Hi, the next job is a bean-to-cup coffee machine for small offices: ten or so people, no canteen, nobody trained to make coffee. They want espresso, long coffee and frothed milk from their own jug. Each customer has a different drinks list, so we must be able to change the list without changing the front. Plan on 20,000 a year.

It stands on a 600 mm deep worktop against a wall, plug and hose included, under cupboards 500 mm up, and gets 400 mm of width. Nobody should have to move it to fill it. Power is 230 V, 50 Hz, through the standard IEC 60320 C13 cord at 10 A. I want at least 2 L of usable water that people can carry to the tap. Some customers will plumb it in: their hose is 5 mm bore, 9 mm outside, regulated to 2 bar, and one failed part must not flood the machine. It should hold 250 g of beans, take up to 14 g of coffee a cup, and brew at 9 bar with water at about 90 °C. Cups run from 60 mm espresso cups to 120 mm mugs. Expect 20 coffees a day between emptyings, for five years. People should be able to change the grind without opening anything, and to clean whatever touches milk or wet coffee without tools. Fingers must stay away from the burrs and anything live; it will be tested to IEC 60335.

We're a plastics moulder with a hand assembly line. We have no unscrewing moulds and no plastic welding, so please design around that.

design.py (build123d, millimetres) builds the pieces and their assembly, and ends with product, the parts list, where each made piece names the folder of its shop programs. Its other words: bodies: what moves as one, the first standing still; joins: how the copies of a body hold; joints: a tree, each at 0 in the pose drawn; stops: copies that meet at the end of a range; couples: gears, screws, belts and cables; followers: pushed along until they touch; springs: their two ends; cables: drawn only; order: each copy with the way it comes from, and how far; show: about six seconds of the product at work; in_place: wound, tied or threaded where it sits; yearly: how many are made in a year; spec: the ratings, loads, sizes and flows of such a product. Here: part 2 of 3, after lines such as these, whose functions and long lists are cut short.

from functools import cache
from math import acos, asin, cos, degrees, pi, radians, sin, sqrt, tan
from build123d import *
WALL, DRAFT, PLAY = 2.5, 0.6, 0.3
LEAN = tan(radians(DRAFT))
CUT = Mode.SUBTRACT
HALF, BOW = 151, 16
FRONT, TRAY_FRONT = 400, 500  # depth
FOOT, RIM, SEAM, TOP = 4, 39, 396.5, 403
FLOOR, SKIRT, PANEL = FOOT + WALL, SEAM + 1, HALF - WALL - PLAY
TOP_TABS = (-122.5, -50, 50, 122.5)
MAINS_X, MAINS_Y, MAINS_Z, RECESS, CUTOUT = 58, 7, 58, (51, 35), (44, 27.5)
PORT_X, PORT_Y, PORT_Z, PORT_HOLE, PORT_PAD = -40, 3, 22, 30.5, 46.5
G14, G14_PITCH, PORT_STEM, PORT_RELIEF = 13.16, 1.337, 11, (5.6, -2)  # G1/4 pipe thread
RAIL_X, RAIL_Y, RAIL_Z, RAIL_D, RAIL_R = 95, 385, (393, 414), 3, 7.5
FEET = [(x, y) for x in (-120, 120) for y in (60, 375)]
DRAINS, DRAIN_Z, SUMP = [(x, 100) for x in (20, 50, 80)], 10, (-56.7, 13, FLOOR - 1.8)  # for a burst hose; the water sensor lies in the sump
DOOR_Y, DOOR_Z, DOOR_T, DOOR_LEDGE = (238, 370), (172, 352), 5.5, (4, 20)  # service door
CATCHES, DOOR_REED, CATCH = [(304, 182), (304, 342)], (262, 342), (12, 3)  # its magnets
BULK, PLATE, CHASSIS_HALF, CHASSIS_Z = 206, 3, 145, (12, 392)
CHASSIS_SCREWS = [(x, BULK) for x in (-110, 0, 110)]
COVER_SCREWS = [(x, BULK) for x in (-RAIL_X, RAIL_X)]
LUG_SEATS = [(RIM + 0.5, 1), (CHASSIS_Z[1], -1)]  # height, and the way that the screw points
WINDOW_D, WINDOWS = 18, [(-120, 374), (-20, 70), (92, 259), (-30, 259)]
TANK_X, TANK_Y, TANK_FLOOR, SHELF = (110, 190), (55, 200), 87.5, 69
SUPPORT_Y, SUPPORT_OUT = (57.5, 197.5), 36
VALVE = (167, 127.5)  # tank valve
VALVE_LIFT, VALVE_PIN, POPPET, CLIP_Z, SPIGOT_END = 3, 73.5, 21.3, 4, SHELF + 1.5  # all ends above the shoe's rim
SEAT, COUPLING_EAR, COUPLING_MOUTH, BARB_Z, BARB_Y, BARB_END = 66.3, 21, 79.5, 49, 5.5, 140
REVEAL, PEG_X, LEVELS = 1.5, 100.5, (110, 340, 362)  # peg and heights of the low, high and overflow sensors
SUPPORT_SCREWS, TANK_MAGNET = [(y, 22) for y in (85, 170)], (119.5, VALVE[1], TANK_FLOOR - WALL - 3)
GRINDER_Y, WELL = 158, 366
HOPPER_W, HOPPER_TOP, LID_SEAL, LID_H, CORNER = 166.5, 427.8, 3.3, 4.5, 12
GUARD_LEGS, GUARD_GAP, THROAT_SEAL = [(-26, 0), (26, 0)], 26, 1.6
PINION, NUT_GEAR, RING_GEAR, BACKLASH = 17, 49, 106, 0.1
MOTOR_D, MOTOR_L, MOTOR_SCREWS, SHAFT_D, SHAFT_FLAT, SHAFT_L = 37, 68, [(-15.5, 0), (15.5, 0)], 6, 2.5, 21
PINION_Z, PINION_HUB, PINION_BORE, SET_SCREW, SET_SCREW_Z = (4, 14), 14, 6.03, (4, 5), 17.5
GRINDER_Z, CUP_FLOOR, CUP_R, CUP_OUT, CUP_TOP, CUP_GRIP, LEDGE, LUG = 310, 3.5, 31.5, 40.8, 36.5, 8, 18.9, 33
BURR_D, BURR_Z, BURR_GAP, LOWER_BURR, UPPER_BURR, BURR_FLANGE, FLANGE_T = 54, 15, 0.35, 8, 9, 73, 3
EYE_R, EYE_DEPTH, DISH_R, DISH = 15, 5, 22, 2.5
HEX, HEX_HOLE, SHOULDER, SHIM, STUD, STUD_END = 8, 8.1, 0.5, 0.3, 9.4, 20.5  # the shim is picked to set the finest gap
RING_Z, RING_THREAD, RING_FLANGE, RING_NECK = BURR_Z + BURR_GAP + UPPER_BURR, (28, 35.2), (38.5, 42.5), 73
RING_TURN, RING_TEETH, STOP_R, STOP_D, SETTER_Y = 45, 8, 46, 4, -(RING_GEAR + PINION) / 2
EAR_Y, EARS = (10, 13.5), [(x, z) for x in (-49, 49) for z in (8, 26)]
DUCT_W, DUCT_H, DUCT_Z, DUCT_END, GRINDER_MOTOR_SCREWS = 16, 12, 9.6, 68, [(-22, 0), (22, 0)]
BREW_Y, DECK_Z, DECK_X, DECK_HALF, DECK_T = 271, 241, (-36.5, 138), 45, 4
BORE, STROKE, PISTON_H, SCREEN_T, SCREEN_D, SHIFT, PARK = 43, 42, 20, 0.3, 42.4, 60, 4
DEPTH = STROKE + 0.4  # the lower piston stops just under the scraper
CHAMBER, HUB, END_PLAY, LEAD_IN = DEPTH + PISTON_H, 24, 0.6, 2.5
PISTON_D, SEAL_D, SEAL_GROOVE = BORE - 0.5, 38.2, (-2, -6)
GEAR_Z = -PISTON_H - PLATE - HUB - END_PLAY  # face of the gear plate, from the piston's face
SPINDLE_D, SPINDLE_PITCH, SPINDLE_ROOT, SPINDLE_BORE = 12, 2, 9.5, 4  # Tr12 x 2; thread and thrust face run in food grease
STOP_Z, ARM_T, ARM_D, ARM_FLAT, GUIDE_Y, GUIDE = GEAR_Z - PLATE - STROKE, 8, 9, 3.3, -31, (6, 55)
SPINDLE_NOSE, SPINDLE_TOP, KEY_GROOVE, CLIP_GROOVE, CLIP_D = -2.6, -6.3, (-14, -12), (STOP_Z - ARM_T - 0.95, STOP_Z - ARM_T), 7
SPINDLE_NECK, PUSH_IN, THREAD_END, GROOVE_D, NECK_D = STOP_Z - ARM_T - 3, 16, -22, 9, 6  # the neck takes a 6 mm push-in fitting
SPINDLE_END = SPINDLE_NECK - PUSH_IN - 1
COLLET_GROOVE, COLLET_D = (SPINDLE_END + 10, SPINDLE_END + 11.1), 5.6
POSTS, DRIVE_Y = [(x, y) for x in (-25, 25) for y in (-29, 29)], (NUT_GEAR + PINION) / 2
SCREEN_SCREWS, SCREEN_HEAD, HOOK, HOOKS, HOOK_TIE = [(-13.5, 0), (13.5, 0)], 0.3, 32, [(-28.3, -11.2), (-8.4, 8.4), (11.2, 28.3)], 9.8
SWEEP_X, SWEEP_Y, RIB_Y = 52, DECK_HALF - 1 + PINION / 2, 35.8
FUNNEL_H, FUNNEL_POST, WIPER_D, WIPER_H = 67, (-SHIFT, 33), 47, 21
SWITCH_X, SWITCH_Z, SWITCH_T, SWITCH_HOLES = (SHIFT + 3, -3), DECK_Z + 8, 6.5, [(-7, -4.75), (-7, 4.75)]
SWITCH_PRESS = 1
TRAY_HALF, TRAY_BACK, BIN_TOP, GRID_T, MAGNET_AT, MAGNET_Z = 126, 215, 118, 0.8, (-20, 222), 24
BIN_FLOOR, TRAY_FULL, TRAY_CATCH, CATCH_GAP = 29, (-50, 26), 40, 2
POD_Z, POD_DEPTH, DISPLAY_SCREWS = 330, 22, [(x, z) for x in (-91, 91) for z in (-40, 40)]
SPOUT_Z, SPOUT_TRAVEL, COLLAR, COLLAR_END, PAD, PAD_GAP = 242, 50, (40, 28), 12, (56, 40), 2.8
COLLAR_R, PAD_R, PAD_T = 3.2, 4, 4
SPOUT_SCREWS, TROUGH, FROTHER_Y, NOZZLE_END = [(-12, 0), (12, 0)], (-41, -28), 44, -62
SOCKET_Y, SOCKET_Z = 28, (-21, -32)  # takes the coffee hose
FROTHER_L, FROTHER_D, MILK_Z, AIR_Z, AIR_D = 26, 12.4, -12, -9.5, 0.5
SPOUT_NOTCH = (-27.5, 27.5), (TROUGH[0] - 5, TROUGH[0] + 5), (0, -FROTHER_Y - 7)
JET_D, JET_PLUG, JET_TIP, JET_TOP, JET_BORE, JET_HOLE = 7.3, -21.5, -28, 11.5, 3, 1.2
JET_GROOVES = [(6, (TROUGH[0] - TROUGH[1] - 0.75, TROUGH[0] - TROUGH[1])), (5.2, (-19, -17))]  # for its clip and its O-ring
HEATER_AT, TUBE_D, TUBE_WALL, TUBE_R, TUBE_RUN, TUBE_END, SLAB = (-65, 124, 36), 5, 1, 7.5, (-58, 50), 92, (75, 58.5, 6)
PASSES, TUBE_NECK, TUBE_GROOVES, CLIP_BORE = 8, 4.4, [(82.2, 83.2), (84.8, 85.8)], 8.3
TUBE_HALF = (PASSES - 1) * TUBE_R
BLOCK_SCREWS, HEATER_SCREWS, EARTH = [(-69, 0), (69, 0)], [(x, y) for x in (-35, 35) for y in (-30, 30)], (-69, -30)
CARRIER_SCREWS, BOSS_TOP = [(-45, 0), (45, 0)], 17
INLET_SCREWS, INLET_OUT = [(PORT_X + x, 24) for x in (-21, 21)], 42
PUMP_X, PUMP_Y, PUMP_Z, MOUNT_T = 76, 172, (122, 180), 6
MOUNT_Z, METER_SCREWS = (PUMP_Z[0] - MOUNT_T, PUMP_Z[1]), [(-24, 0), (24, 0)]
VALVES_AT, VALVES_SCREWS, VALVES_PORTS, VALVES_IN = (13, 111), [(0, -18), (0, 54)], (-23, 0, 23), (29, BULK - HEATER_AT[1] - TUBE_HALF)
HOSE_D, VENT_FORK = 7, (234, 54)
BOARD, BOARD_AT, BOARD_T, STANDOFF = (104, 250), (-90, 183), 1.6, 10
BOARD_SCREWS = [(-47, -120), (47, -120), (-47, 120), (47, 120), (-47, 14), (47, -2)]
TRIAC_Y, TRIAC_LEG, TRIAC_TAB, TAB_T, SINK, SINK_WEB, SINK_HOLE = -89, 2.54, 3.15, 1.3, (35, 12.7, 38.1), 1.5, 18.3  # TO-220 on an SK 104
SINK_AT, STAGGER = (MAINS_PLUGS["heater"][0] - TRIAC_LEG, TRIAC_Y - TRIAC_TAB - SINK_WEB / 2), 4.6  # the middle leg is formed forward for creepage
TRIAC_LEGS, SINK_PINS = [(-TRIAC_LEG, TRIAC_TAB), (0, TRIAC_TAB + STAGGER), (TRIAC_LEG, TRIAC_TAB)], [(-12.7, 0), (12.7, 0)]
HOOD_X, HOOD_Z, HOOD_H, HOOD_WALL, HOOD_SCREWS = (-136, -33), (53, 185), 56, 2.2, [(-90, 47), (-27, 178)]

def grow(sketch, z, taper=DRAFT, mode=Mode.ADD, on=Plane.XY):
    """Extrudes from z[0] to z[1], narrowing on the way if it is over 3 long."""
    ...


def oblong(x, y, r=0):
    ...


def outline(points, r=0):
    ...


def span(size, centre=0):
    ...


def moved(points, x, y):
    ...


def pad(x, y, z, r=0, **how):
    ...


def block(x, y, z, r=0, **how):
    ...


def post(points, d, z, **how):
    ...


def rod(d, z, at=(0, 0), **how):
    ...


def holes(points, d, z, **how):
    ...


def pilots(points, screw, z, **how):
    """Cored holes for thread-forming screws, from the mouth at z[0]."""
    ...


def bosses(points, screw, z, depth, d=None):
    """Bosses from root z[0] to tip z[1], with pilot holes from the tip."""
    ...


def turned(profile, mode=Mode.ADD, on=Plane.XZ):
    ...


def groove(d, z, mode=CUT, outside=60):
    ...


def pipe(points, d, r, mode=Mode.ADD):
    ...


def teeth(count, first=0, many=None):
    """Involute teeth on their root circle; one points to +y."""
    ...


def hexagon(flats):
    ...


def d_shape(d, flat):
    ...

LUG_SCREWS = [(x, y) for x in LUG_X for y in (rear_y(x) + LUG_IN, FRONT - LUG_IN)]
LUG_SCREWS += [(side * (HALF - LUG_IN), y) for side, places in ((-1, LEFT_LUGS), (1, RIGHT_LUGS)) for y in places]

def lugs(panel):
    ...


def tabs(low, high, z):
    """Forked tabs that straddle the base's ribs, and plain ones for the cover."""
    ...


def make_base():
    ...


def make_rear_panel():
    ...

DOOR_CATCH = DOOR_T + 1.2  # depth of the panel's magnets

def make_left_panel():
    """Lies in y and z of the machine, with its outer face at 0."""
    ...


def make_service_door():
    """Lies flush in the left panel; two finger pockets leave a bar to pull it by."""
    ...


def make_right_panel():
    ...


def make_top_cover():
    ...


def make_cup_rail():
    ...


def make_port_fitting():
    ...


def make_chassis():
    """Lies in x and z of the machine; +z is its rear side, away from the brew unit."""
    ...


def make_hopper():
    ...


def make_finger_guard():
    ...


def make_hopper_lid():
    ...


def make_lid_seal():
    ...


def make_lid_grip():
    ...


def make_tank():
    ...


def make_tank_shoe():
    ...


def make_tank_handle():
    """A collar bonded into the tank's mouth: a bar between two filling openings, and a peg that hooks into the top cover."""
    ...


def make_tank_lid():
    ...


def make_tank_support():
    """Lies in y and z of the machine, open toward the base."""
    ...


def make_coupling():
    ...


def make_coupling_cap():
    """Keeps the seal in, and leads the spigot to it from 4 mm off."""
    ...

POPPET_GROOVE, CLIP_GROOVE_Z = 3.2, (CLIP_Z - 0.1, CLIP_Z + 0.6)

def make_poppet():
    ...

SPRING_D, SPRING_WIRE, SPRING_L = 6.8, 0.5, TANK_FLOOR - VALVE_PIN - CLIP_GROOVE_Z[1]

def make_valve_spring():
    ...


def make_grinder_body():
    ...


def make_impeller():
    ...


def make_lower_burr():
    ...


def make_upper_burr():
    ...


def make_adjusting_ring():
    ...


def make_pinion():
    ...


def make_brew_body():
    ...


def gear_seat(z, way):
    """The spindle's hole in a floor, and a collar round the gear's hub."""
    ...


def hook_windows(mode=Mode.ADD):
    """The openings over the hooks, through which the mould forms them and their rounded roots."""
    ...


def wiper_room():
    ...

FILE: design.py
def make_carriage():
    deck, floor, roof, top = 3, 6, PARK + PISTON_H, PARK - GEAR_Z
    inside, lip = DECK_HALF + PLAY, -DECK_T - PLAY
    with BuildPart() as p:
        pad(span(2 * HOOK), span(2 * inside + 9), (deck, top))
        pad(span(2 * HOOK - 6), span(2 * inside + 3.6), (top, floor), mode=CUT)
        block((HOOK - 3, SWEEP_X + 22), (28, SWEEP_Y + 20), (deck, floor), 3)
        block((-SHIFT - 7, 0), (-30, 41), (deck, floor), 2)
        post([(-SHIFT, 0)], WIPER_D + 5, (deck, WIPER_H))  # the wiper: a half ring that pushes the puck off and lets it go
        rod(WIPER_D + 5, (deck, PLAY), (-SHIFT, 0))
        pad((-2 * SHIFT, -SHIFT), span(WIPER_D + 7), (WIPER_H, floor), mode=CUT)
        block((-2 * SHIFT, -SHIFT), span(WIPER_D + 7), (deck, 0), mode=CUT)
        grow(wiper_room(), (WIPER_H, deck), mode=CUT)
        grow(wiper_room(), (deck, 0), mode=CUT)
        for side, runner in ((-1, HOOK), (1, SWEEP_X + 20)):
            block((-HOOK, runner), span(WALL, side * RIB_Y), (deck, 0))
            pad(span(2 * HOOK), (side * inside, side * (inside + 4.5)), (deck, lip - 4.5))
            for x in HOOKS:  # hooks under the deck
                pad((x[0] + 0.3, x[1] - 0.3), (side * (inside - 6.5), side * (inside + 2)), (lip, lip - 4.5))
            for x in (-HOOK_TIE, HOOK_TIE):  # webs tie the wall to the piston's housing
                pad(span(2.6, x), (side * BORE / 2, side * (inside + 3)), (floor, roof + PLATE))
            for x in range(-30, 31, 10):
                for end in (lip - 4.5, roof):
                    pad(span(3.6, x), (side * (inside + 2), side * (inside + 7.8)), (deck, end))
        hook_windows(CUT)
        pad(span(4), (BULK + PLATE + 1 - BREW_Y, -inside - 2), (deck, 13))  # finger for the switches
        post([(0, 0)], BORE + 7.4, (floor, roof + PLATE))
        post([(0, 0)], BORE + 1.6, (deck, roof), mode=CUT)
        gear_seat(roof + PLATE, 1)
        bosses(POSTS, 4.2, (floor, top), 15, 10)
        post(POSTS, 5, (deck, top - 17), mode=CUT)
        bosses([FUNNEL_POST], 3.5, (floor, FUNNEL_H - WALL), 12, 9.6)
        post([FUNNEL_POST], 5.6, (deck, FUNNEL_H - WALL - 14), mode=CUT)
        holes([(SWEEP_X, SWEEP_Y)], 12.2, (deck, floor))
        holes(moved(MOTOR_SCREWS, SWEEP_X, SWEEP_Y), 3.4, (deck, floor))
    return p.part


def make_powder_funnel():
    """Ends above the tallest puck, and so stays dry."""
    with BuildPart() as p:
        block(span(12), (20, FUNNEL_POST[1] + 6), (FUNNEL_H - WALL, FUNNEL_H), 3)
        for inset, mode in ((0, Mode.ADD), (2, CUT)):
            with BuildSketch(Plane.XY.offset(WIPER_H + 3)):
                SlotCenterToCenter(0.6, BORE - 1 - 2 * inset, 90)
            with BuildSketch(Plane.XY.offset(FUNNEL_H)), Locations((0, -13)):
                SlotCenterToCenter(26, 52 - 2 * inset, 90)
            loft(mode=mode)
        holes([(0, FUNNEL_POST[1])], 3.8, (FUNNEL_H - WALL, FUNNEL_H))
    return p.part


NECK_PROFILE = [(NECK_D / 2 - 0.3, SPINDLE_END), (NECK_D / 2, SPINDLE_END + 0.5), (NECK_D / 2, SPINDLE_NECK), (ARM_D / 2, SPINDLE_NECK), (ARM_D / 2, STOP_Z),
                (SPINDLE_D / 2 - 1, STOP_Z), (SPINDLE_D / 2, STOP_Z + 1)]


@cache
def make_spindle():
    """The thread is unbroken; a flat beyond it takes the guide arm, and the nose an O-ring."""
    r = SPINDLE_D / 2
    with BuildPart() as p:
        turned([(0, SPINDLE_END), *NECK_PROFILE, (r, SPINDLE_TOP), (NECK_D / 2, SPINDLE_TOP), (NECK_D / 2, SPINDLE_NOSE), (0, SPINDLE_NOSE)])
        for d, z in ((GROOVE_D, KEY_GROOVE), (CLIP_D, CLIP_GROOVE), (COLLET_D, COLLET_GROOVE)):
            groove(d, z)
        block(span(20), (-ARM_FLAT, -r), (STOP_Z, SPINDLE_NECK), mode=CUT)
        holes([(0, 0)], SPINDLE_BORE, (SPINDLE_NOSE, SPINDLE_END))
    return p.part


@cache
def make_guide_arm():
    """Runs on a rod to keep the spindle from turning, and stops it on the gear plate."""
    with BuildPart() as p:
        block(span(8), (0, GUIDE_Y), (0, -WALL))
        pad(span(WALL), (0, GUIDE_Y), (-WALL, -ARM_T))
        post([(0, 0)], ARM_D + 6, (0, -ARM_T))
        post([(0, GUIDE_Y)], GUIDE[0] + 5.4, (0, -ARM_T))
        grow(d_shape(ARM_D + 0.1, ARM_FLAT + 0.05), (0, -ARM_T), 0, CUT)
        holes([(0, GUIDE_Y)], GUIDE[0] + 0.6, (0, -ARM_T))
    return p.part


@cache
def make_piston():
    face, room = -SCREEN_T, -2.3
    with BuildPart() as p:
        rod(PISTON_D, (face, SEAL_GROOVE[0]))
        post([(0, 0)], PISTON_D, (SEAL_GROOVE[0], -PISTON_H))
        post([(0, 0)], 36.8, (-PISTON_H, SPINDLE_TOP - 2.2), mode=CUT)
        holes([(0, 0)], 33, (SPINDLE_TOP - 2.2, SPINDLE_TOP))
        post([(0, 0)], 18.6, (SPINDLE_TOP, -PISTON_H))
        for turn in (0, 60, 120):
            pad(span(39), span(2.4), (SPINDLE_TOP, -PISTON_H), on=Plane.XY.rotated((0, 0, turn)))
        groove(SEAL_D, SEAL_GROOVE)
        for d in (11.7, 19.7, 27.7):  # rings carry the screen, and four channels drain them
            groove(d, (room, face), outside=d + 5.6)
        for turn in (45, 135):
            block(span(32), span(1.6), (room, face), mode=CUT, on=Plane.XY.rotated((0, 0, turn)))
        post(SCREEN_SCREWS, 5, (room, face))
        post(SCREEN_SCREWS, 5, (SPINDLE_TOP, -9.5))
        pilots(SCREEN_SCREWS, 2.2, (face, -7.5))
        post(SCREEN_SCREWS, 2.8, (face, face - 0.6), mode=CUT)
        post([(0, 0)], 8.5, (face, SPINDLE_TOP), mode=CUT)  # an O-ring here shuts the seam round the spindle
        rod(NECK_D, (SPINDLE_TOP, -PISTON_H), mode=CUT)
        add(make_spindle(), mode=CUT)
    return p.part


SCREEN_HOLE, SCREEN_SLOT = 3.2, 0.22
SCREEN_SLOTS = [(r, turn) for r, step in (((4.5, 9), 20), ((10.5, 16.5), 10)) for turn in range(0, 360, step) if 10 < turn % 180 < 170]


@cache
def make_screen():
    with BuildPart() as p:
        with BuildSketch():
            Circle(SCREEN_D / 2)
            with Locations(*SCREEN_SCREWS):
                Circle(SCREEN_HOLE / 2, mode=CUT)
            for r, turn in SCREEN_SLOTS:
                with PolarLocations(sum(r) / 2, 1, turn):
                    SlotCenterToCenter(r[1] - r[0], SCREEN_SLOT, mode=CUT)
        extrude(amount=SCREEN_T)
    return p.part


@cache
def make_nut_gear():
    with BuildPart() as p:
        grow(teeth(NUT_GEAR), (1, 8.5), 0)
        post([(0, 0)], 41, (8.5, 4), mode=CUT)
        rod(24, (0, 1))
        post([(0, 0)], 17.6, (4, HUB))
        holes([(0, 0)], SPINDLE_D, (0, HUB))
    return p.part


GEAR_PLATE = [(side * (HOOK - 1), y, 5) for side, y in ((-1, GUIDE_Y - 8), (1, GUIDE_Y - 8), (1, DRIVE_Y + 13), (-1, DRIVE_Y + 13))]
PLATE_HOLES = [(POSTS, 4.5), ([(0, 0)], SPINDLE_D + 0.6), ([(0, DRIVE_Y)], 12.2), ([*moved(MOTOR_SCREWS, 0, DRIVE_Y), (0, GUIDE_Y)], 3.6)]


@cache
def make_gear_plate():
    with BuildPart() as p:
        grow(outline([c[:2] for c in GEAR_PLATE], GEAR_PLATE[0][2]), (0, PLATE))
        for points, d in PLATE_HOLES:
            holes(points, d, (0, PLATE))
    return p.part

# ---------------------------------------------------------------- front
def make_fascia():
    """Lies in x and z of the machine; +z points inward."""
    with BuildPart() as p:
        block(span(2 * PANEL), (RIM, SEAM), (0, WALL))
        block(span(2 * TRAY_HALF + 2), (0, BIN_TOP + 2), (0, WALL), 4, mode=CUT)
        tabs((), TOP_TABS, (WALL, WALL + 2))
        lugs("front")
        for side in (-1, 1):  # flanges make channels of the legs; ribs carry the spout
            pad((side * PANEL, side * (PANEL - 2)), (RIM + 1, SEAM - 6), (WALL, WALL + 20))
            pad(span(1.8, side * (TRAY_HALF + 2.2)), (RIM + 1, BIN_TOP + 4), (WALL, WALL + 20))
            pad(span(1.6, side * 34), (BIN_TOP + 3.2, POD_Z - 64), (WALL, WALL + 16))
            pad((side * 33.5, side * (PANEL - 1)), span(1.6, POD_Z - 64.5), (WALL, WALL + 16))
        for z in (BIN_TOP + 3.4, SPOUT_Z - SPOUT_TRAVEL - 26):
            pad(span(2 * PANEL - 2), span(1.6, z), (WALL, WALL + 16))
        pad(span(220), span(120, POD_Z), (0, -POD_DEPTH), 12, taper=6)
        pad(span(215.5), span(115.5, POD_Z), (WALL, WALL - POD_DEPTH), 10, taper=6, mode=CUT)
        block(span(156), span(88, POD_Z), (0, -POD_DEPTH), 2, mode=CUT)
        bosses(moved(DISPLAY_SCREWS, 0, POD_Z), 2.9, (WALL - POD_DEPTH, WALL - POD_DEPTH + 9), 9)
        block(span(COLLAR[0] + 0.5), span(COLLAR[1] + SPOUT_TRAVEL, SPOUT_Z - SPOUT_TRAVEL / 2), (0, WALL), 3, mode=CUT)
    return p.part


def make_spout_slider():
    back = WALL + PAD_GAP
    with BuildPart() as p:
        block(span(PAD[0]), (-PAD[1] / 2, PAD[1] / 2 + SPOUT_TRAVEL - 2), (back, back + WALL), PAD_R)  # shuts the slot above the spout
        pad(span(COLLAR[0]), span(COLLAR[1]), (back, -COLLAR_END), COLLAR_R)
        pad(span(COLLAR[0] - 4.4), span(COLLAR[1] - 4.4), (back + WALL, WALL - COLLAR_END), 1.2, mode=CUT)
        holes(SPOUT_SCREWS, 4.5, (0, -COLLAR_END))
        block(span(10), span(18), (0, -COLLAR_END), 3, mode=CUT)
    return p.part


def make_friction_pad():
    with BuildPart() as p:
        block(span(PAD[0]), span(PAD[1]), (0, PAD_T), PAD_R)
        block(span(COLLAR[0]), span(COLLAR[1]), (0, PAD_T), COLLAR_R, mode=CUT)
    return p.part


def make_spout_cover():
    depth, lugs = 56, -COLLAR_END - 2.2
    with BuildPart() as p:
        pad(span(76), (TROUGH[0] - 1, 22), (0, -depth), 9, taper=1)
        fillet(p.faces().sort_by(Axis.Z)[0].edges(), 4)
        pad(span(71), (TROUGH[0] + 1.5, 19.5), (0, WALL - depth), 6.5, taper=1, mode=CUT)
        pad(*SPOUT_NOTCH, mode=CUT)
        bosses(SPOUT_SCREWS, 4.2, (WALL - depth, lugs), 37, 9.4)
    return p.part

def make_spout():
    """Stands upright on the fascia: a trough with two coffee nozzles, and the steam jet's seat between them."""
    low, rim = TROUGH
    nozzles = [(-15, 34), (15, 34)]
    with BuildPart() as p:
        pad(span(52), (COLLAR_END - 0.4, FROTHER_Y), (rim, low), 5)
        pad(span(48), (COLLAR_END + 2.3, FROTHER_Y - 2), (rim, low + 2), 3, mode=CUT)
        for x, _ in SPOUT_SCREWS:
            pad(span(10, x), (COLLAR_END - 0.4, COLLAR_END + 2.47), (rim, 5))
        block(span(60), (0, COLLAR_END), (low, 5), mode=CUT)  # flat seat for the slider
        holes(SPOUT_SCREWS, 4.5, (-COLLAR_END + 1, -COLLAR_END - 4), on=Plane.XZ)
        post(nozzles, 8.5, (low, NOZZLE_END))
        post(nozzles, 5, (low + 2, NOZZLE_END), mode=CUT)
        post([(0, SOCKET_Y)], HOSE_D + 3.6, (low + 2, SOCKET_Z[0]))  # a split socket pinches the hose, and lets the coffee out to both sides
        post([(0, SOCKET_Y)], HOSE_D - 0.5, SOCKET_Z, mode=CUT)
        pad(span(HOSE_D + 5), span(4, SOCKET_Y), (SOCKET_Z[0], low + 2), mode=CUT)
        post([(0, FROTHER_Y)], JET_D + 4.7, (rim, low))
        post([(0, FROTHER_Y)], JET_D + 0.4, (rim, low), mode=CUT)
    return p.part


def milk_bore(mode=Mode.ADD):
    post([(0, MILK_Z)], 2.3, (-17, -2), mode=mode, on=Plane.XZ)


def make_frother():
    """Pulls off the steam jet's O-ring for washing."""
    r = JET_D / 2
    with BuildPart() as p:
        post([(0, 0)], FROTHER_D, (0, -FROTHER_L))
        post([(0, MILK_Z)], 5, (-3, -17), on=Plane.XZ)  # takes the hose from a milk jug
        turned([(0, 0), (r + 0.8, 0), (r + 0.2, -1.5), (r + 0.07, MILK_Z - 1.5), (1.3, MILK_Z - 4.5), (1.3, MILK_Z - 6.5), (3.4, MILK_Z - 8.5), (3.6, -FROTHER_L), (0, -FROTHER_L)], CUT)
        milk_bore(CUT)
        holes([(0, AIR_Z)], AIR_D, (0, FROTHER_D), on=Plane.YZ)
    return p.part


JET_PROFILE = [(1.1, JET_TIP), (2.2, JET_TIP + 4), (2.2, JET_PLUG), (JET_D / 2 - 0.4, JET_PLUG), (JET_D / 2, JET_PLUG + 0.8), (JET_D / 2, 0), (5, 0), (5, 1.5),
               (2.3, 1.5), (2.3, JET_TOP - 3), (2.6, JET_TOP - 3), (2, JET_TOP)]
JET_DRILLED = JET_TIP + 5


def make_steam_jet():
    with BuildPart() as p:
        turned([(0, JET_TIP), *JET_PROFILE, (0, JET_TOP)])
        turned([(0, JET_TOP), (JET_BORE / 2, JET_TOP), (JET_BORE / 2, JET_DRILLED + JET_BORE / 2 * tan(radians(20))), (0, JET_DRILLED)], CUT)
        holes([(0, 0)], JET_HOLE, (JET_TIP, 0))
        for d, z in JET_GROOVES:
            groove(d, z)
    return p.part


def make_drip_tray():
    with BuildPart() as p:
        pad(span(2 * TRAY_HALF), (TRAY_BACK, TRAY_FRONT), (RIM, FLOOR), 8)
        pad(span(2 * TRAY_HALF - 5), (TRAY_BACK + WALL, TRAY_FRONT - WALL), (RIM, FLOOR + WALL), 5.5, mode=CUT)
        for x in (-108, -44, 36, 108):  # ribs carry the grid, and the bin above the water
            pad(span(1.9, x), (TRAY_BACK + 14, FRONT + 1), (FLOOR + WALL, BIN_FLOOR))
            for y in ((TRAY_BACK + 11, TRAY_BACK + 17.5), (FRONT - 0.6, TRAY_FRONT - 1)):
                pad(span(2, x), y, (FLOOR + WALL, RIM - 4 * GRID_T))
        block(span(80), (TRAY_FRONT - 1, TRAY_FRONT + 16), (RIM, RIM - WALL))  # grip
        pad(span(80), (TRAY_FRONT + 14, TRAY_FRONT + 16), (RIM - WALL, RIM - 12))
        pocket = TRAY_BACK - PLAY + CATCH_GAP
        pad(span(CATCH[0] + 5, TRAY_CATCH), (TRAY_BACK + 1, pocket + CATCH[1] + WALL), (FLOOR + WALL, MAGNET_Z + CATCH[0] / 2 + 2))
        pad(span(CATCH[0] + 0.7, TRAY_CATCH), (pocket - 0.25, pocket + CATCH[1] + 0.25), (FLOOR, MAGNET_Z + CATCH[0] / 2), mode=CUT)
        pad(span(2 * TRAY_HALF - 40), span(2, TRAY_FRONT - 15), (FLOOR, PLAY))  # skid under the cups
        post([MAGNET_AT], 11, (FLOOR + WALL, MAGNET_Z + 4))  # keeps the magnet dry
        post([MAGNET_AT], 6.5, (FLOOR, MAGNET_Z + 1.5), mode=CUT)
    return p.part


GRID, GRID_CORNER, GRID_SLOT, HEM = (TRAY_HALF - 3 - 2 * GRID_T, 48 - 2 * GRID_T), 7, (3, 30), 4  # half sizes, up to the hems
GRID_SLOTS = [(12 * i + 6, y) for i in range(-9, 9) for y in (-22, 22)]


def make_cup_grid():
    with BuildSketch() as hem:
        SlotCenterToCenter(4 * HEM, 4 * GRID_T)
        SlotCenterToCenter(4 * HEM, 2 * GRID_T, mode=CUT)
        add(oblong((HEM, 3 * HEM), span(HEM)), mode=Mode.INTERSECT)
    with BuildPart() as p:
        with BuildSketch() as s:
            Rectangle(2 * GRID[0], 2 * GRID[1])
            chamfer(s.vertices(), GRID_CORNER)
            with Locations(*GRID_SLOTS):
                SlotCenterToCenter(GRID_SLOT[1], GRID_SLOT[0], 90, mode=CUT)
        extrude(amount=GRID_T)
        for i in range(4):
            out, along = GRID[i % 2], GRID[1 - i % 2] - GRID_CORNER
            extrude(Rot(0, 0, 90 * i) * (Plane.XZ * Pos(out - 2 * HEM, -GRID_T) * hem.sketch), along, both=True)
    return p.part


def make_grounds_bin():
    def shape(inset):
        left, right, arm, back, step, front = inset - 124, 124 - inset, -33 - inset, 232 + inset, 335 + inset, FRONT - inset
        return outline([(left, back), (arm, back), (arm, step), (right, step), (right, front), (left, front)], 8 - inset)
    with BuildPart() as p:
        grow(shape(0), (BIN_TOP, BIN_FLOOR))
        grow(shape(2.2), (BIN_TOP, BIN_FLOOR + 2.2), mode=CUT)
    return p.part


# ---------------------------------------------------------------- heater, pump mounts and board
def serpentine(d, end, mode=Mode.ADD):
    """Both ends lie at +x."""
    with BuildLine() as line:
        for i in range(PASSES):
            y = TUBE_HALF - 2 * i * TUBE_R
            Line((end if i in (0, PASSES - 1) else TUBE_RUN[1], y), (TUBE_RUN[0], y))
            if i:
                CenterArc((TUBE_RUN[1 - i % 2], y + TUBE_R), TUBE_R, 90, 180 if i % 2 else -180)
    with BuildSketch(Plane.YZ.offset(end)) as s, Locations((TUBE_HALF, 0)):
        Circle(d / 2)
    sweep(s.sketch, line.wire(), mode=mode)


def make_water_tube():
    """Each clip squeezes its hose on the full diameter, and into two narrow grooves."""
    ends = [(-TUBE_HALF, 0), (TUBE_HALF, 0)]
    with BuildPart() as p:
        serpentine(TUBE_D, TUBE_END)
        for x in TUBE_GROOVES:
            holes(ends, TUBE_D + 1, x, on=Plane.YZ)
            post(ends, TUBE_NECK, x, on=Plane.YZ)
        serpentine(TUBE_D - 2 * TUBE_WALL, TUBE_END, CUT)
    return p.part


def make_thermoblock():
    with BuildPart() as p:
        serpentine(TUBE_D + 5, SLAB[0] + 3)
        pad(span(2 * SLAB[0]), span(2 * SLAB[1] + 9), (0, -SLAB[2]), taper=2, mode=Mode.INTERSECT)
        pad(span(2 * SLAB[0]), span(2 * SLAB[1]), (0, SLAB[2]), 4, taper=2)
        serpentine(TUBE_D, TUBE_END, CUT)
        holes(BLOCK_SCREWS, 4.5, (0, SLAB[2]))
        holes([*HEATER_SCREWS, EARTH], 4, (0, SLAB[2]))
    return p.part


def make_heater_carrier():
    with BuildPart() as p:
        block(span(2 * BLOCK_SCREWS[1][0] + 14), span(18), (0, PLATE), 6)
        bosses(BLOCK_SCREWS, 4.2, (PLATE, HEATER_AT[2] - BOSS_TOP), 16, 10)
        for y in (-7, 7):
            pad(span(2 * BLOCK_SCREWS[1][0]), span(2, y), (PLATE, 8))
        holes(CARRIER_SCREWS, 3.8, (0, PLATE))
    return p.part


MOUNT_HOLE, MOUNT_REACH = 19.6, BULK - PUMP_Y
MOUNT_SIDE = [(17, -17, 12), (17, MOUNT_REACH, 1), (8, MOUNT_REACH, 0), (8, MOUNT_REACH + PLATE, 0), (10, MOUNT_REACH + PLATE, 0), (6, MOUNT_REACH + 11, 1)]
MOUNT = MOUNT_SIDE + [(-x, y, r) for x, y, r in MOUNT_SIDE[::-1]]


def make_pump_mount():
    with BuildPart() as p:
        with BuildSketch() as s:
            Polygon(*[c[:2] for c in MOUNT], align=None)
            for x, y, r in MOUNT:
                if r:
                    fillet(s.vertices().sort_by_distance((x, y))[0], r)
            Circle(MOUNT_HOLE / 2, mode=CUT)
        extrude(amount=MOUNT_T)
    return p.part


def make_power_board():
    with BuildPart() as p:
        block(span(BOARD[0]), span(BOARD[1]), (0, BOARD_T))
        holes(BOARD_SCREWS, 3.2, (0, BOARD_T))
        holes(moved(TRIAC_LEGS, SINK_AT[0], TRIAC_Y - TRIAC_TAB), 1.1, (0, BOARD_T))
        holes(moved(SINK_PINS, *SINK_AT), 2.5, (0, BOARD_T))
    return p.part


HOOD_ROOM = (HOOD_X[0] - 10, HOOD_X[1] - HOOD_WALL), (HOOD_Z[0] + HOOD_WALL, HOOD_Z[1] + 10), (0, HOOD_H - HOOD_WALL), 1


def make_board_hood():
    """Shields the mains end of the board from spray, heat and fingers. Wires and air pass at its far side and its top."""
    with BuildPart() as p:
        pad(HOOD_X, HOOD_Z, (0, HOOD_H), 3)
        for x, z in HOOD_SCREWS:
            block(span(14, x), span(14, z), (0, WALL), 1)
        pad(*HOOD_ROOM, mode=CUT)
        holes(HOOD_SCREWS, 3.8, (0, WALL))
    return p.part


# ---------------------------------------------------------------- bought parts
@cache
def make_screw(d, length, pointed=True):
    head, tip = 0.95 * d, 0.1 * d if pointed else 0.4 * d
    with BuildPart() as p:
        turned([(0, -length), (tip, -length), (d / 2, (0.8 if pointed else 0.12) * d - length), (d / 2, 0), (head, 0), (head, 0.45 * d), (0.62 * d, 0.8 * d), (0, 0.8 * d)])
    return p.part


def make_countersunk_screw(d, length, head):
    with BuildPart() as p:
        turned([(0, -length), (0.4 * d, -length), (d / 2, 0.12 * d - length), (d / 2, (d - head) / 2), (head / 2, 0), (0, 0)])
    return p.part


@cache
def make_set_screw(d, length):
    with BuildPart() as p:
        turned([(0, -length), (0.38 * d, -length), (d / 2, 0.12 * d - length), (d / 2, 0), (0, 0)])
    return p.part


def make_nut():
    with BuildPart() as p:
        grow(hexagon(13), (0, 6.8), 0)
        rod(12.2, (6.8, 9.2))
        holes([(0, 0)], 8, (0, 9.2))
    return p.part


@cache
def make_ring(bore, outside, height):
    with BuildPart() as p:
        rod(outside, (0, height))
        if bore:
            holes([(0, 0)], bore, (0, height))
    return p.part


def make_sink_nut():
    with BuildPart() as p:
        grow(hexagon(5.5), (0, 2.4))
        holes([(0, 0)], 3, (0, 2.4))
    return p.part


def make_guide_rod():
    with BuildPart() as p:
        rod(GUIDE[0], (0, -GUIDE[1]))
        holes([(0, 0)], 3, (0, -8))
    return p.part


def make_shaft_seal():
    with BuildPart() as p:
        turned([(11.05, 0), (11.05, 3), (7.9, 3), (7.9, 2.2), (9, 1.5), (9, 0)])
    return p.part


def make_heat_sink():
    with BuildPart() as p:
        block(span(SINK[0]), span(SINK_WEB), (0, SINK[2]))
        for x in (-16.8, -12.7, -8.7, 8.7, 12.7, 16.8):
            block(span(1.4, x), span(SINK[1]), (0, SINK[2]))
        post(SINK_PINS, 2.4, (0, -BOARD_T - 1))
        holes([(0, SINK_HOLE)], 3.2, span(SINK[1]), on=Plane.XZ)
    return p.part


def make_triac():
    """TO-220, with the back of its tab at y = 0."""
    with BuildPart() as p:
        block(span(10), (0, TAB_T), (SINK_HOLE - 12.8, SINK_HOLE + 2.8))
        block(span(10), (0, 4.4), (SINK_HOLE - 12.8, SINK_HOLE - 3.6))
        for x, y in TRIAC_LEGS:
            block(span(1.2, x), (TRIAC_TAB - 0.6, y + 0.6), (SINK_HOLE - 13.8, SINK_HOLE - 12.8))
            rod(1, (-BOARD_T - 1, SINK_HOLE - 13.8), (x, y))
        holes([(0, SINK_HOLE)], 3.7, (0, -TAB_T), on=Plane.XZ)
    return p.part


def make_e_clip(groove, outside, thick):
    with BuildPart() as p:
        add(make_ring(groove, outside, thick))
        block((0, outside), span(0.85 * groove), (0, thick), mode=CUT)
    return p.part


def make_o_ring(bore, cord):
    with BuildPart() as p:
        Torus((bore + cord) / 2, cord / 2)
    return p.part


def make_foot(d):
    with BuildPart() as p:
        turned([(0, 0), (d / 2, 0), (0.42 * d, -FOOT), (0, -FOOT)])
    return p.part


def make_grommet():
    with BuildPart() as p:
        add(Pos(0, 0, -PLATE - 2) * make_ring(WINDOW_D - 5, WINDOW_D + 3, PLATE + 4))
        groove(WINDOW_D, (-PLATE, 0))
    return p.part


def make_hose(points, bore=6):
    with BuildPart() as p:
        pipe(points, 9, 14)
        pipe(points, bore - 0.2, 14, CUT)
    return p.part


@cache
def make_gearmotor():
    with BuildPart() as p:
        rod(MOTOR_D, (0, -26))
        rod(MOTOR_D - 3, (-26, -MOTOR_L))
        rod(12, (0, 2.5))
        for x in (-12, 12):
            block(span(0.5, x), span(3), (-MOTOR_L, -MOTOR_L - 4))
        holes([(0, 0)], SHAFT_D + 0.1, (2.5, -10))
        holes(MOTOR_SCREWS, 3, (0, -7))
    return p.part


@cache
def make_gearmotor_shaft():
    with BuildPart() as p:
        rod(SHAFT_D, (-10, PINION_Z[0]))
        grow(d_shape(SHAFT_D, SHAFT_FLAT), (PINION_Z[0], SHAFT_L), 0)
    return p.part


def make_grinder_motor():
    with BuildPart() as p:
        rod(60, (0, -45))
        rod(52, (-45, -120))
        for x in (-12, 12):
            block(span(0.8, x), span(6.3), (-120, -126))
        holes([(0, 0)], 15.1, (0, -15))
        holes(GRINDER_MOTOR_SCREWS, 4, (0, -10))
    return p.part


def make_grinder_shaft():
    with BuildPart() as p:
        rod(15, (-15, SHOULDER))
        grow(hexagon(HEX), (SHOULDER, STUD), 0)
        rod(8, (STUD, STUD_END))
    return p.part


def make_elbow():
    branch = -PUSH_IN - 4
    with BuildPart() as p:
        rod(11, (0, branch - 5))
        rod(9, (0, 16), (0, branch), on=Plane.YZ)
        holes([(0, 0)], NECK_D - 0.06, (0, -PUSH_IN))
        holes([(0, 0)], 4, (0, branch - 2))
        holes([(0, branch)], 4, (0, 16), on=Plane.YZ)
    return p.part


def make_microswitch():
    with BuildPart() as p:
        block((-10, 0), span(20), (0, SWITCH_T))
        for y in (-8, 8):
            block((-14, -10), span(0.5, y), span(2, SWITCH_T / 2))
        holes(SWITCH_HOLES, 2.4, (0, SWITCH_T))
        holes([(0, SWITCH_T / 2)], 3.1, (0, -5.5), on=Plane.YZ)
    return p.part


def make_switch_button():
    with BuildPart() as p:
        rod(3, (-2, SWITCH_PRESS + 1), (0, SWITCH_T / 2), on=Plane.YZ)
    return p.part


ROCKER_X, INLET_X = 8, -12.3


def make_mains_module():
    """IEC 60320 C14 inlet and two-pole switch."""
    with BuildPart() as p:
        block(span(47.5), span(32), (0, 2), 2)
        block(span(43), span(28), (2, 3.5), 1.5)
        block(span(CUTOUT[0] - 0.4), span(CUTOUT[1] - 0.4), (0, -20), 1)
        for side in (-1, 1):
            grow(outline([(side * 13, -2), (side * (CUTOUT[1] / 2 + 0.5), -2), (side * 13, -8)]), span(12), 0, on=Plane.YZ)
        grow(outline([(INLET_X + x, side * y) for side in (1, -1) for x, y in [(8.1, 12.2), (-3.3, 12.2), (-8.1, 7.4)][::side]]), (3.5, -13), 0, CUT)
        for x, y, top in ((2, -7, -1), (2, 7, -1), (-2, 0, 2)):
            block(span(4, INLET_X + x), span(2, y), (-13, top))
        block(span(19.5, ROCKER_X), span(25), (3.5, 4.5), 1)
        block(span(15.6, ROCKER_X), span(22), (4.5, -4), mode=CUT)
        holes([(ROCKER_X, 2)], 2.1, (-12, 12), on=Plane.XZ)
        for x, y in ((ROCKER_X, -6), (ROCKER_X, 6), (INLET_X, 0)):
            block(span(4.8, x), span(0.8, y), (-20, -27))
    return p.part


def make_rocker():
    with BuildPart() as p:
        grow(outline([(-6.5, -1), (6.5, -1), (6.8, 4.4), (0, 3.6), (-6.8, 4.4)]), span(21.5), 0, on=Plane.XZ)
        rod(2, span(23.6), on=Plane.XZ)
    return p.part


def make_inlet_valve():
    """Along y, from the face that the port fitting seats on."""
    out = INLET_OUT - PORT_Y
    with BuildPart() as p:
        rod(29, (0, -5), on=Plane.XZ)
        block(span(26), (5, 52), (-13, 13), 2)
        block(span(52), span(10, INLET_SCREWS[0][1] - PORT_Y), (BOSS_TOP - PORT_Z, BOSS_TOP - PORT_Z + 3), 3)
        block(span(28), span(28, 38), (13, 40), 4)
        rod(6, (13, 28), (out, 0), on=Plane.YZ)
        holes([(0, 0)], G14, (0, -PORT_STEM - 1.6), on=Plane.XZ)
        holes([(0, 0)], 6, (0, -out - 2), on=Plane.XZ)
        holes([(out, 0)], 4, (0, 28), on=Plane.YZ)
        holes(moved(INLET_SCREWS, -PORT_X, -PORT_Y), 3.8, (-10, 10))
    return p.part

def make_flowmeter():
    out = BULK - PUMP_Y
    with BuildPart() as p:
        block(span(58), span(10), (0, 3), 4)
        rod(34, (0, 46))
        rod(6, (46, 58))
        rod(6, (-15, -30), (0, out), on=Plane.XZ)
        holes([(0, 0)], 4.4, (out - 3, 58))
        holes([(0, out)], 4, (0, -30), on=Plane.XZ)
        holes(METER_SCREWS, 3.8, (0, 3))
    return p.part


def make_pump():
    low, high = PUMP_Z
    with BuildPart() as p:
        block(span(48), span(48), PUMP_Z, 12)
        rod(20, (low - 18, high + 25))
        rod(6, (low - 30, low))
        rod(TUBE_D, (high, high + 37))
        for x in (-8, 8):
            block(span(0.8, x), (-24, -31), span(6.3, sum(PUMP_Z) / 2))
        holes([(0, 0)], 4, (low - 30, high + 20))
        holes([(0, 0)], 3, (high, high + 37))
    return p.part


def make_valve_block():
    with BuildPart() as p:
        block(span(70), (-25, 61), (0, 3), 4)
        block(span(70), span(22), (3, 35), 2)
        for x in (-18, 18):
            block(span(30, x), (11, 46), (3, 34), 4)
        rod(TUBE_D, (11, 23), VALVES_IN, on=Plane.XZ)
        post([(x, 0) for x in VALVES_PORTS], 5, (0, -12), taper=0)
        holes([VALVES_IN], 3, (-2, 23), on=Plane.XZ)
        holes([(0, VALVES_IN[1])], 4, (VALVES_PORTS[0] - 2, VALVES_IN[0] + 2), on=Plane.YZ)
        holes([(x, 0) for x in VALVES_PORTS], 3, (VALVES_IN[1], -12))
        holes(VALVES_SCREWS, 3.8, (0, 3))
    return p.part


def make_heating_plate():
    with BuildPart() as p:
        block(span(110), span(72), (0, 2), 4)
        block(span(50), span(30), (2, 14), 3)
        holes(HEATER_SCREWS, 4.5, (0, 2))
    return p.part


def make_display():
    with BuildPart() as p:
        block(span(155), span(87), (-WALL, 0), 2)
        block(span(165), span(100), (0, 9))
        block(span(192), span(92), (9, 11), 4)
        holes(DISPLAY_SCREWS, 3.2, (9, 11))
    return p.part


def make_sensor():
    with BuildPart() as p:
        block(span(24), span(10), (0, 4), 1)
    return p.part


def make_water_sensor():
    with BuildPart() as p:
        block(span(7), span(12), (0, 4), 1)
    return p.part


# ---------------------------------------------------------------- places
FLIP = Rot(0, 180, 0)
AT_CHASSIS = Plane.XZ.offset(-BULK).location
AT_WET = AT_CHASSIS * Pos(0, 0, -PLATE)
AT_FASCIA = Plane.XZ.offset(-FRONT).location
AT_RIGHT, AT_LEFT = Plane.YZ.offset(HALF).location, Plane.YZ.offset(-HALF).location
AT_MAINS = Pos(MAINS_X, MAINS_Y, MAINS_Z) * Rot(90, 0, 0)
AT_PORT = Pos(PORT_X, PORT_Y, PORT_Z)
AT_VALVE, AT_HOPPER = Pos(*VALVE), Pos(0, GRINDER_Y)
AT_LID = AT_HOPPER * Pos(0, 0, HOPPER_TOP + LID_SEAL)

AT_GRINDER = Pos(0, GRINDER_Y, GRINDER_Z)
AT_SETTER = AT_GRINDER * Pos(0, SETTER_Y, LUG) * Rot(0, 0, 180)
AT_BREW = Pos(0, BREW_Y, DECK_Z)
AT_CARRIAGE = AT_BREW * Pos(SHIFT, 0)
AT_SWEEP = AT_CARRIAGE * Pos(SWEEP_X, SWEEP_Y, 6) * FLIP * Rot(0, 0, 180)
DRIVES = [AT_BREW * Pos(0, 0, -DEPTH), AT_CARRIAGE * Pos(0, 0, PARK) * FLIP]  # lower and upper piston
DRIVE_MOTORS = [at * Pos(0, DRIVE_Y, GEAR_Z - PLATE) for at in DRIVES]
SWITCHES = [AT_WET * Pos(x, SWITCH_Z) * FLIP * Rot(0, 0, turn) for x, turn in zip(SWITCH_X, (0, 180))]
AT_SPOUT = AT_FASCIA * Pos(0, SPOUT_Z)
AT_JET = Pos(0, FRONT + FROTHER_Y, SPOUT_Z + TROUGH[1])
AT_FROTHER = AT_JET * Pos(0, 0, JET_GROOVES[0][1][1] - 0.7)
AT_DISPLAY = AT_FASCIA * Pos(0, POD_Z, WALL - POD_DEPTH)
AT_HEATER = Pos(*HEATER_AT)
AT_METER, AT_VALVES = AT_CHASSIS * Pos(PUMP_X, BARB_Z), AT_CHASSIS * Pos(*VALVES_AT)
AT_BOARD = AT_CHASSIS * Pos(*BOARD_AT, STANDOFF)
AT_SINK = AT_BOARD * Pos(*SINK_AT, BOARD_T)
AT_NICHE = Plane.YZ.offset(TANK_X[0] - 1 - WALL).location
AT_LEVELS = [*(AT_NICHE * Pos(VALVE[1], z) * FLIP for z in LEVELS), AT_WET * Pos(*TRAY_FULL) * FLIP]
AT_DOOR_REED = AT_LEFT * Pos(DOOR_REED[0] + 8, DOOR_REED[1], DOOR_T + WALL)
AT_TANK_REED = AT_NICHE * Pos(TANK_MAGNET[1], TANK_MAGNET[2] + 1.5) * FLIP * Rot(0, 0, 90)  # reeds stand beside their magnets' axes
AT_TRAY_REED = AT_WET * Pos(MAGNET_AT[0], MAGNET_Z) * FLIP * Rot(0, 0, 90)
AT_SUMP = Pos(*SUMP)
MOTORS = [*DRIVE_MOTORS, AT_SWEEP, AT_SETTER]

TUBE_X, TUBE_Y, TUBE_Z = HEATER_AT[0] + TUBE_END - 13, span(2 * TUBE_HALF, HEATER_AT[1]), HEATER_AT[2]
HOT_X = VALVES_AT[0] + VALVES_IN[0]
BARBS = span(2 * BARB_Y, VALVE[1])
HOSES = {
    "Inlet hose": [(PORT_X + 18, INLET_OUT, PORT_Z), (118, INLET_OUT, PORT_Z), (118, BARBS[0], BARB_Z), (BARB_END + 10, BARBS[0], BARB_Z)],
    "Tank hose": [(BARB_END + 10, BARBS[1], BARB_Z), (PUMP_X, BARBS[1], BARB_Z), (PUMP_X, BULK - 48, BARB_Z)],
    "Suction hose": [(PUMP_X, PUMP_Y, BARB_Z + 20), (PUMP_X, PUMP_Y, PUMP_Z[0] - 20)],
    "Pressure hose": [(PUMP_X, PUMP_Y, PUMP_Z[1] + 27), (PUMP_X, PUMP_Y, 236), (PUMP_X, TUBE_Y[0], 236), (PUMP_X, TUBE_Y[0], TUBE_Z), (TUBE_X, TUBE_Y[0], TUBE_Z)],
    "Hot hose": [(TUBE_X, TUBE_Y[1], TUBE_Z), (HOT_X, TUBE_Y[1], TUBE_Z), (HOT_X, TUBE_Y[1], VALVES_AT[1] - 13)],
}
CLIPS = [Plane(a, z_dir=Vector(b) - Vector(a)).offset(2).location for p in HOSES.values() for a, b in (p[:2], p[:-3:-1])]


def screws(at, points, z, d, length, turn=Rot(), pointed=True):
    return [at * Pos(x, y, z) * turn * make_screw(d, length, pointed) for x, y in points]


if __name__ == "__main__":
    assembly = Compound(children=[
        Pos() * make_base(),  # Base-1
        Pos() * make_rear_panel(),  # Rear panel-1
        AT_LEFT * make_left_panel(),  # Left panel-1
        AT_LEFT * make_service_door(),  # Service door-1
        *[AT_LEFT * Pos(*at, WALL) * make_ring(0, *CATCH) for at in (*CATCHES, DOOR_REED)],  # Door magnet
        *[AT_LEFT * Pos(*at, DOOR_CATCH) * make_ring(0, *CATCH) for at in CATCHES],  # Panel magnet
        AT_RIGHT * make_right_panel(),  # Right panel-1
        Pos() * make_top_cover(),  # Top cover-1
        Pos(0, RAIL_Y) * make_cup_rail(),  # Cup rail-1
        AT_CHASSIS * make_chassis(),  # Chassis-1
        *[AT_CHASSIS * Pos(*at) * make_grommet() for at in WINDOWS],  # Grommet
        *[Pos(x, y, FOOT) * make_foot(20) for x, y in FEET],  # Foot
        *screws(Pos(), CHASSIS_SCREWS, CHASSIS_Z[0] - WALL, 4.2, 16, FLIP),  # Chassis screw
        *screws(Pos(), LUG_SCREWS, LUG_SEATS[0][0] - WALL, 4.2, 16, FLIP),  # Panel screw
        *screws(Pos(), COVER_SCREWS + LUG_SCREWS, CHASSIS_Z[1] + WALL, 4.2, 16),  # Cover screw
        AT_MAINS * make_mains_module(),  # Mains module-1
        AT_MAINS * Pos(ROCKER_X, 0, 2) * Rot(0, -10, 0) * make_rocker(),  # Rocker-1
        AT_PORT * Rot(90, 0, 0) * make_port_fitting(),  # Port fitting-1
        AT_PORT * Rot(90, 0, 0) * Pos(0, 0, -PORT_STEM - 0.8) * make_o_ring(7, 2),  # Port seal-1
        AT_PORT * make_inlet_valve(),  # Inlet valve-1
        *screws(Pos(), INLET_SCREWS, BOSS_TOP + 3, 3.5, 13),  # Inlet screw

        AT_HOPPER * make_hopper(),  # Hopper-1
        AT_HOPPER * Pos(0, 0, WELL - THROAT_SEAL / 2) * make_o_ring(36, 2),  # Throat seal-1
        AT_HOPPER * Pos(0, 0, WELL + 2) * make_finger_guard(),  # Finger guard-1
        *screws(AT_HOPPER, GUARD_LEGS, WELL + 2 + WALL, 3.5, 13),  # Hopper screw
        AT_LID * make_hopper_lid(),  # Hopper lid-1
        AT_LID * Pos(0, 0, -LID_SEAL) * make_lid_seal(),  # Lid seal-1
        AT_LID * Pos(0, 0, LID_H) * make_lid_grip(),  # Lid grip-1

        AT_VALVE * make_tank(),  # Tank-1
        AT_VALVE * make_tank_shoe(),  # Tank shoe-1
        Pos(*TANK_MAGNET) * make_ring(0, 6, 3),  # Tank magnet-1
        AT_VALVE * make_tank_handle(),  # Tank handle-1
        AT_VALVE * make_tank_lid(),  # Tank lid-1
        AT_VALVE * Pos(0, 0, VALVE_PIN) * make_poppet(),  # Poppet-1
        AT_VALVE * Pos(0, 0, VALVE_PIN + POPPET - 1) * make_o_ring(8, 2),  # Poppet seal-1
        AT_VALVE * Pos(0, 0, VALVE_PIN + CLIP_Z) * make_e_clip(POPPET_GROOVE, 7, 0.6),  # Poppet clip-1
        AT_VALVE * Pos(0, 0, TANK_FLOOR - SPRING_L) * make_valve_spring(),  # Valve spring-1
        AT_RIGHT * make_tank_support(),  # Tank support-1
        *[Pos(VALVE[0], y, FOOT) * make_foot(12) for y in (SUPPORT_Y[0] + 8, SUPPORT_Y[1] - 8)],  # Support foot
        *screws(AT_RIGHT, SUPPORT_SCREWS, -WALL, 4.2, 16, FLIP),  # Support screw
        AT_VALVE * make_coupling(),  # Coupling-1
        AT_VALVE * Pos(0, 0, COUPLING_MOUTH - 2.1) * make_o_ring(15, 3),  # Coupling seal-1
        AT_VALVE * make_coupling_cap(),  # Coupling cap-1
        *screws(AT_VALVE, [(0, -COUPLING_EAR), (0, COUPLING_EAR)], SHELF + WALL, 3.5, 13),  # Coupling screw

        AT_GRINDER * make_grinder_body(),  # Grinder body-1
        AT_GRINDER * make_grinder_motor(),  # Grinder motor-1
        AT_GRINDER * make_grinder_shaft(),  # Grinder shaft-1
        *[AT_GRINDER * Pos(x, y, CUP_FLOOR) * make_countersunk_screw(4, 10, 8.96) for x, y in GRINDER_MOTOR_SCREWS],  # Grinder motor screw
        AT_GRINDER * Pos(0, 0, SHOULDER) * make_ring(10, 16, SHIM),  # Burr shim-1
        AT_GRINDER * make_impeller(),  # Impeller-1
        AT_GRINDER * make_shaft_seal(),  # Shaft seal-1
        AT_GRINDER * Pos(0, 0, BURR_Z) * make_lower_burr(),  # Lower burr-1
        AT_GRINDER * Pos(0, 0, BURR_Z - EYE_DEPTH) * make_nut(),  # Burr nut-1
        AT_GRINDER * Pos(0, 0, BURR_Z + BURR_GAP) * FLIP * make_upper_burr(),  # Upper burr-1
        AT_GRINDER * Pos(0, 0, (LEDGE + RING_Z - FLANGE_T) / 2) * make_o_ring(63, 3),  # Burr cushion-1
        AT_GRINDER * make_adjusting_ring(),  # Adjusting ring-1
        AT_GRINDER * Pos(0, -STOP_R, LUG) * make_ring(2.4, STOP_D, 10),  # Stop pin-1
        *[s for x, z in EARS for s in screws(AT_CHASSIS, [(x, GRINDER_Z + z)], BULK - GRINDER_Y - EAR_Y[0] - (CUP_TOP - z) * LEAN, 4.2, 16)],  # Grinder screw

        AT_BREW * make_brew_body(),  # Brew body-1
        AT_CARRIAGE * make_carriage(),  # Carriage-1
        AT_BREW * make_powder_funnel(),  # Powder funnel-1
        *screws(AT_CARRIAGE, [FUNNEL_POST], FUNNEL_H, 3.5, 13),  # Funnel screw
        *[at * make_piston() for at in DRIVES],  # Piston
        *[at * make_spindle() for at in DRIVES],  # Spindle
        *[at * Pos(0, 0, SPINDLE_TOP + 0.75) * make_o_ring(6, 1.5) for at in DRIVES],  # Spindle seal
        *[at * Pos(0, 0, sum(SEAL_GROOVE) / 2) * make_o_ring(38, 3) for at in DRIVES],  # Piston seal
        *[at * Pos(0, 0, -SCREEN_T) * make_screen() for at in DRIVES],  # Screen
        *[at * Pos(x, y, SCREEN_HEAD) * make_countersunk_screw(2.2, 6.5, 3.8) for at in DRIVES for x, y in SCREEN_SCREWS],  # Screen screw
        *[at * Pos(0, 0, STOP_Z) * make_guide_arm() for at in DRIVES],  # Guide arm
        *[at * Pos(0, GUIDE_Y, GEAR_Z - PLATE) * make_guide_rod() for at in DRIVES],  # Guide rod
        *[s for at in DRIVES for s in screws(at, [(0, GUIDE_Y)], GEAR_Z, 3, 8, pointed=False)],  # Guide screw
        *[at * Pos(0, 0, CLIP_GROOVE[1] - 0.9) * make_e_clip(CLIP_D, 14, 0.9) for at in DRIVES],  # Stop clip
        DRIVES[0] * Pos(0, 0, SPINDLE_END + PUSH_IN) * make_elbow(),  # Elbow-1
        DRIVES[1] * Pos(0, 0, SPINDLE_END + PUSH_IN) * make_elbow(),  # Crema valve-1
        *[at * Pos(0, 0, GEAR_Z) * make_nut_gear() for at in DRIVES],  # Nut gear
        *[at * Pos(0, 0, GEAR_Z - PLATE) * make_gear_plate() for at in DRIVES],  # Gear plate
        *[s for at in DRIVES for s in screws(at, POSTS, GEAR_Z - PLATE, 4.2, 16, FLIP)],  # Plate screw
        *[at * make_gearmotor() for at in DRIVE_MOTORS],  # Piston motor
        *[at * make_gearmotor_shaft() for at in DRIVE_MOTORS],  # Piston motor shaft
        *[at * make_gearmotor() for at in (AT_SWEEP, AT_SETTER)],  # Slow motor
        *[at * make_gearmotor_shaft() for at in (AT_SWEEP, AT_SETTER)],  # Slow motor shaft
        *[at * make_pinion() for at in MOTORS],  # Pinion
        *[at * Pos(0, -SHAFT_FLAT - SET_SCREW[1], SET_SCREW_Z) * Rot(90, 0, 0) * make_set_screw(*SET_SCREW) for at in MOTORS],  # Pinion screw
        *[s for at, t in zip(MOTORS, (PLATE, PLATE, PLATE, CUP_TOP - LUG)) for s in screws(at, MOTOR_SCREWS, t, 3, 8, pointed=False)],  # Motor screw
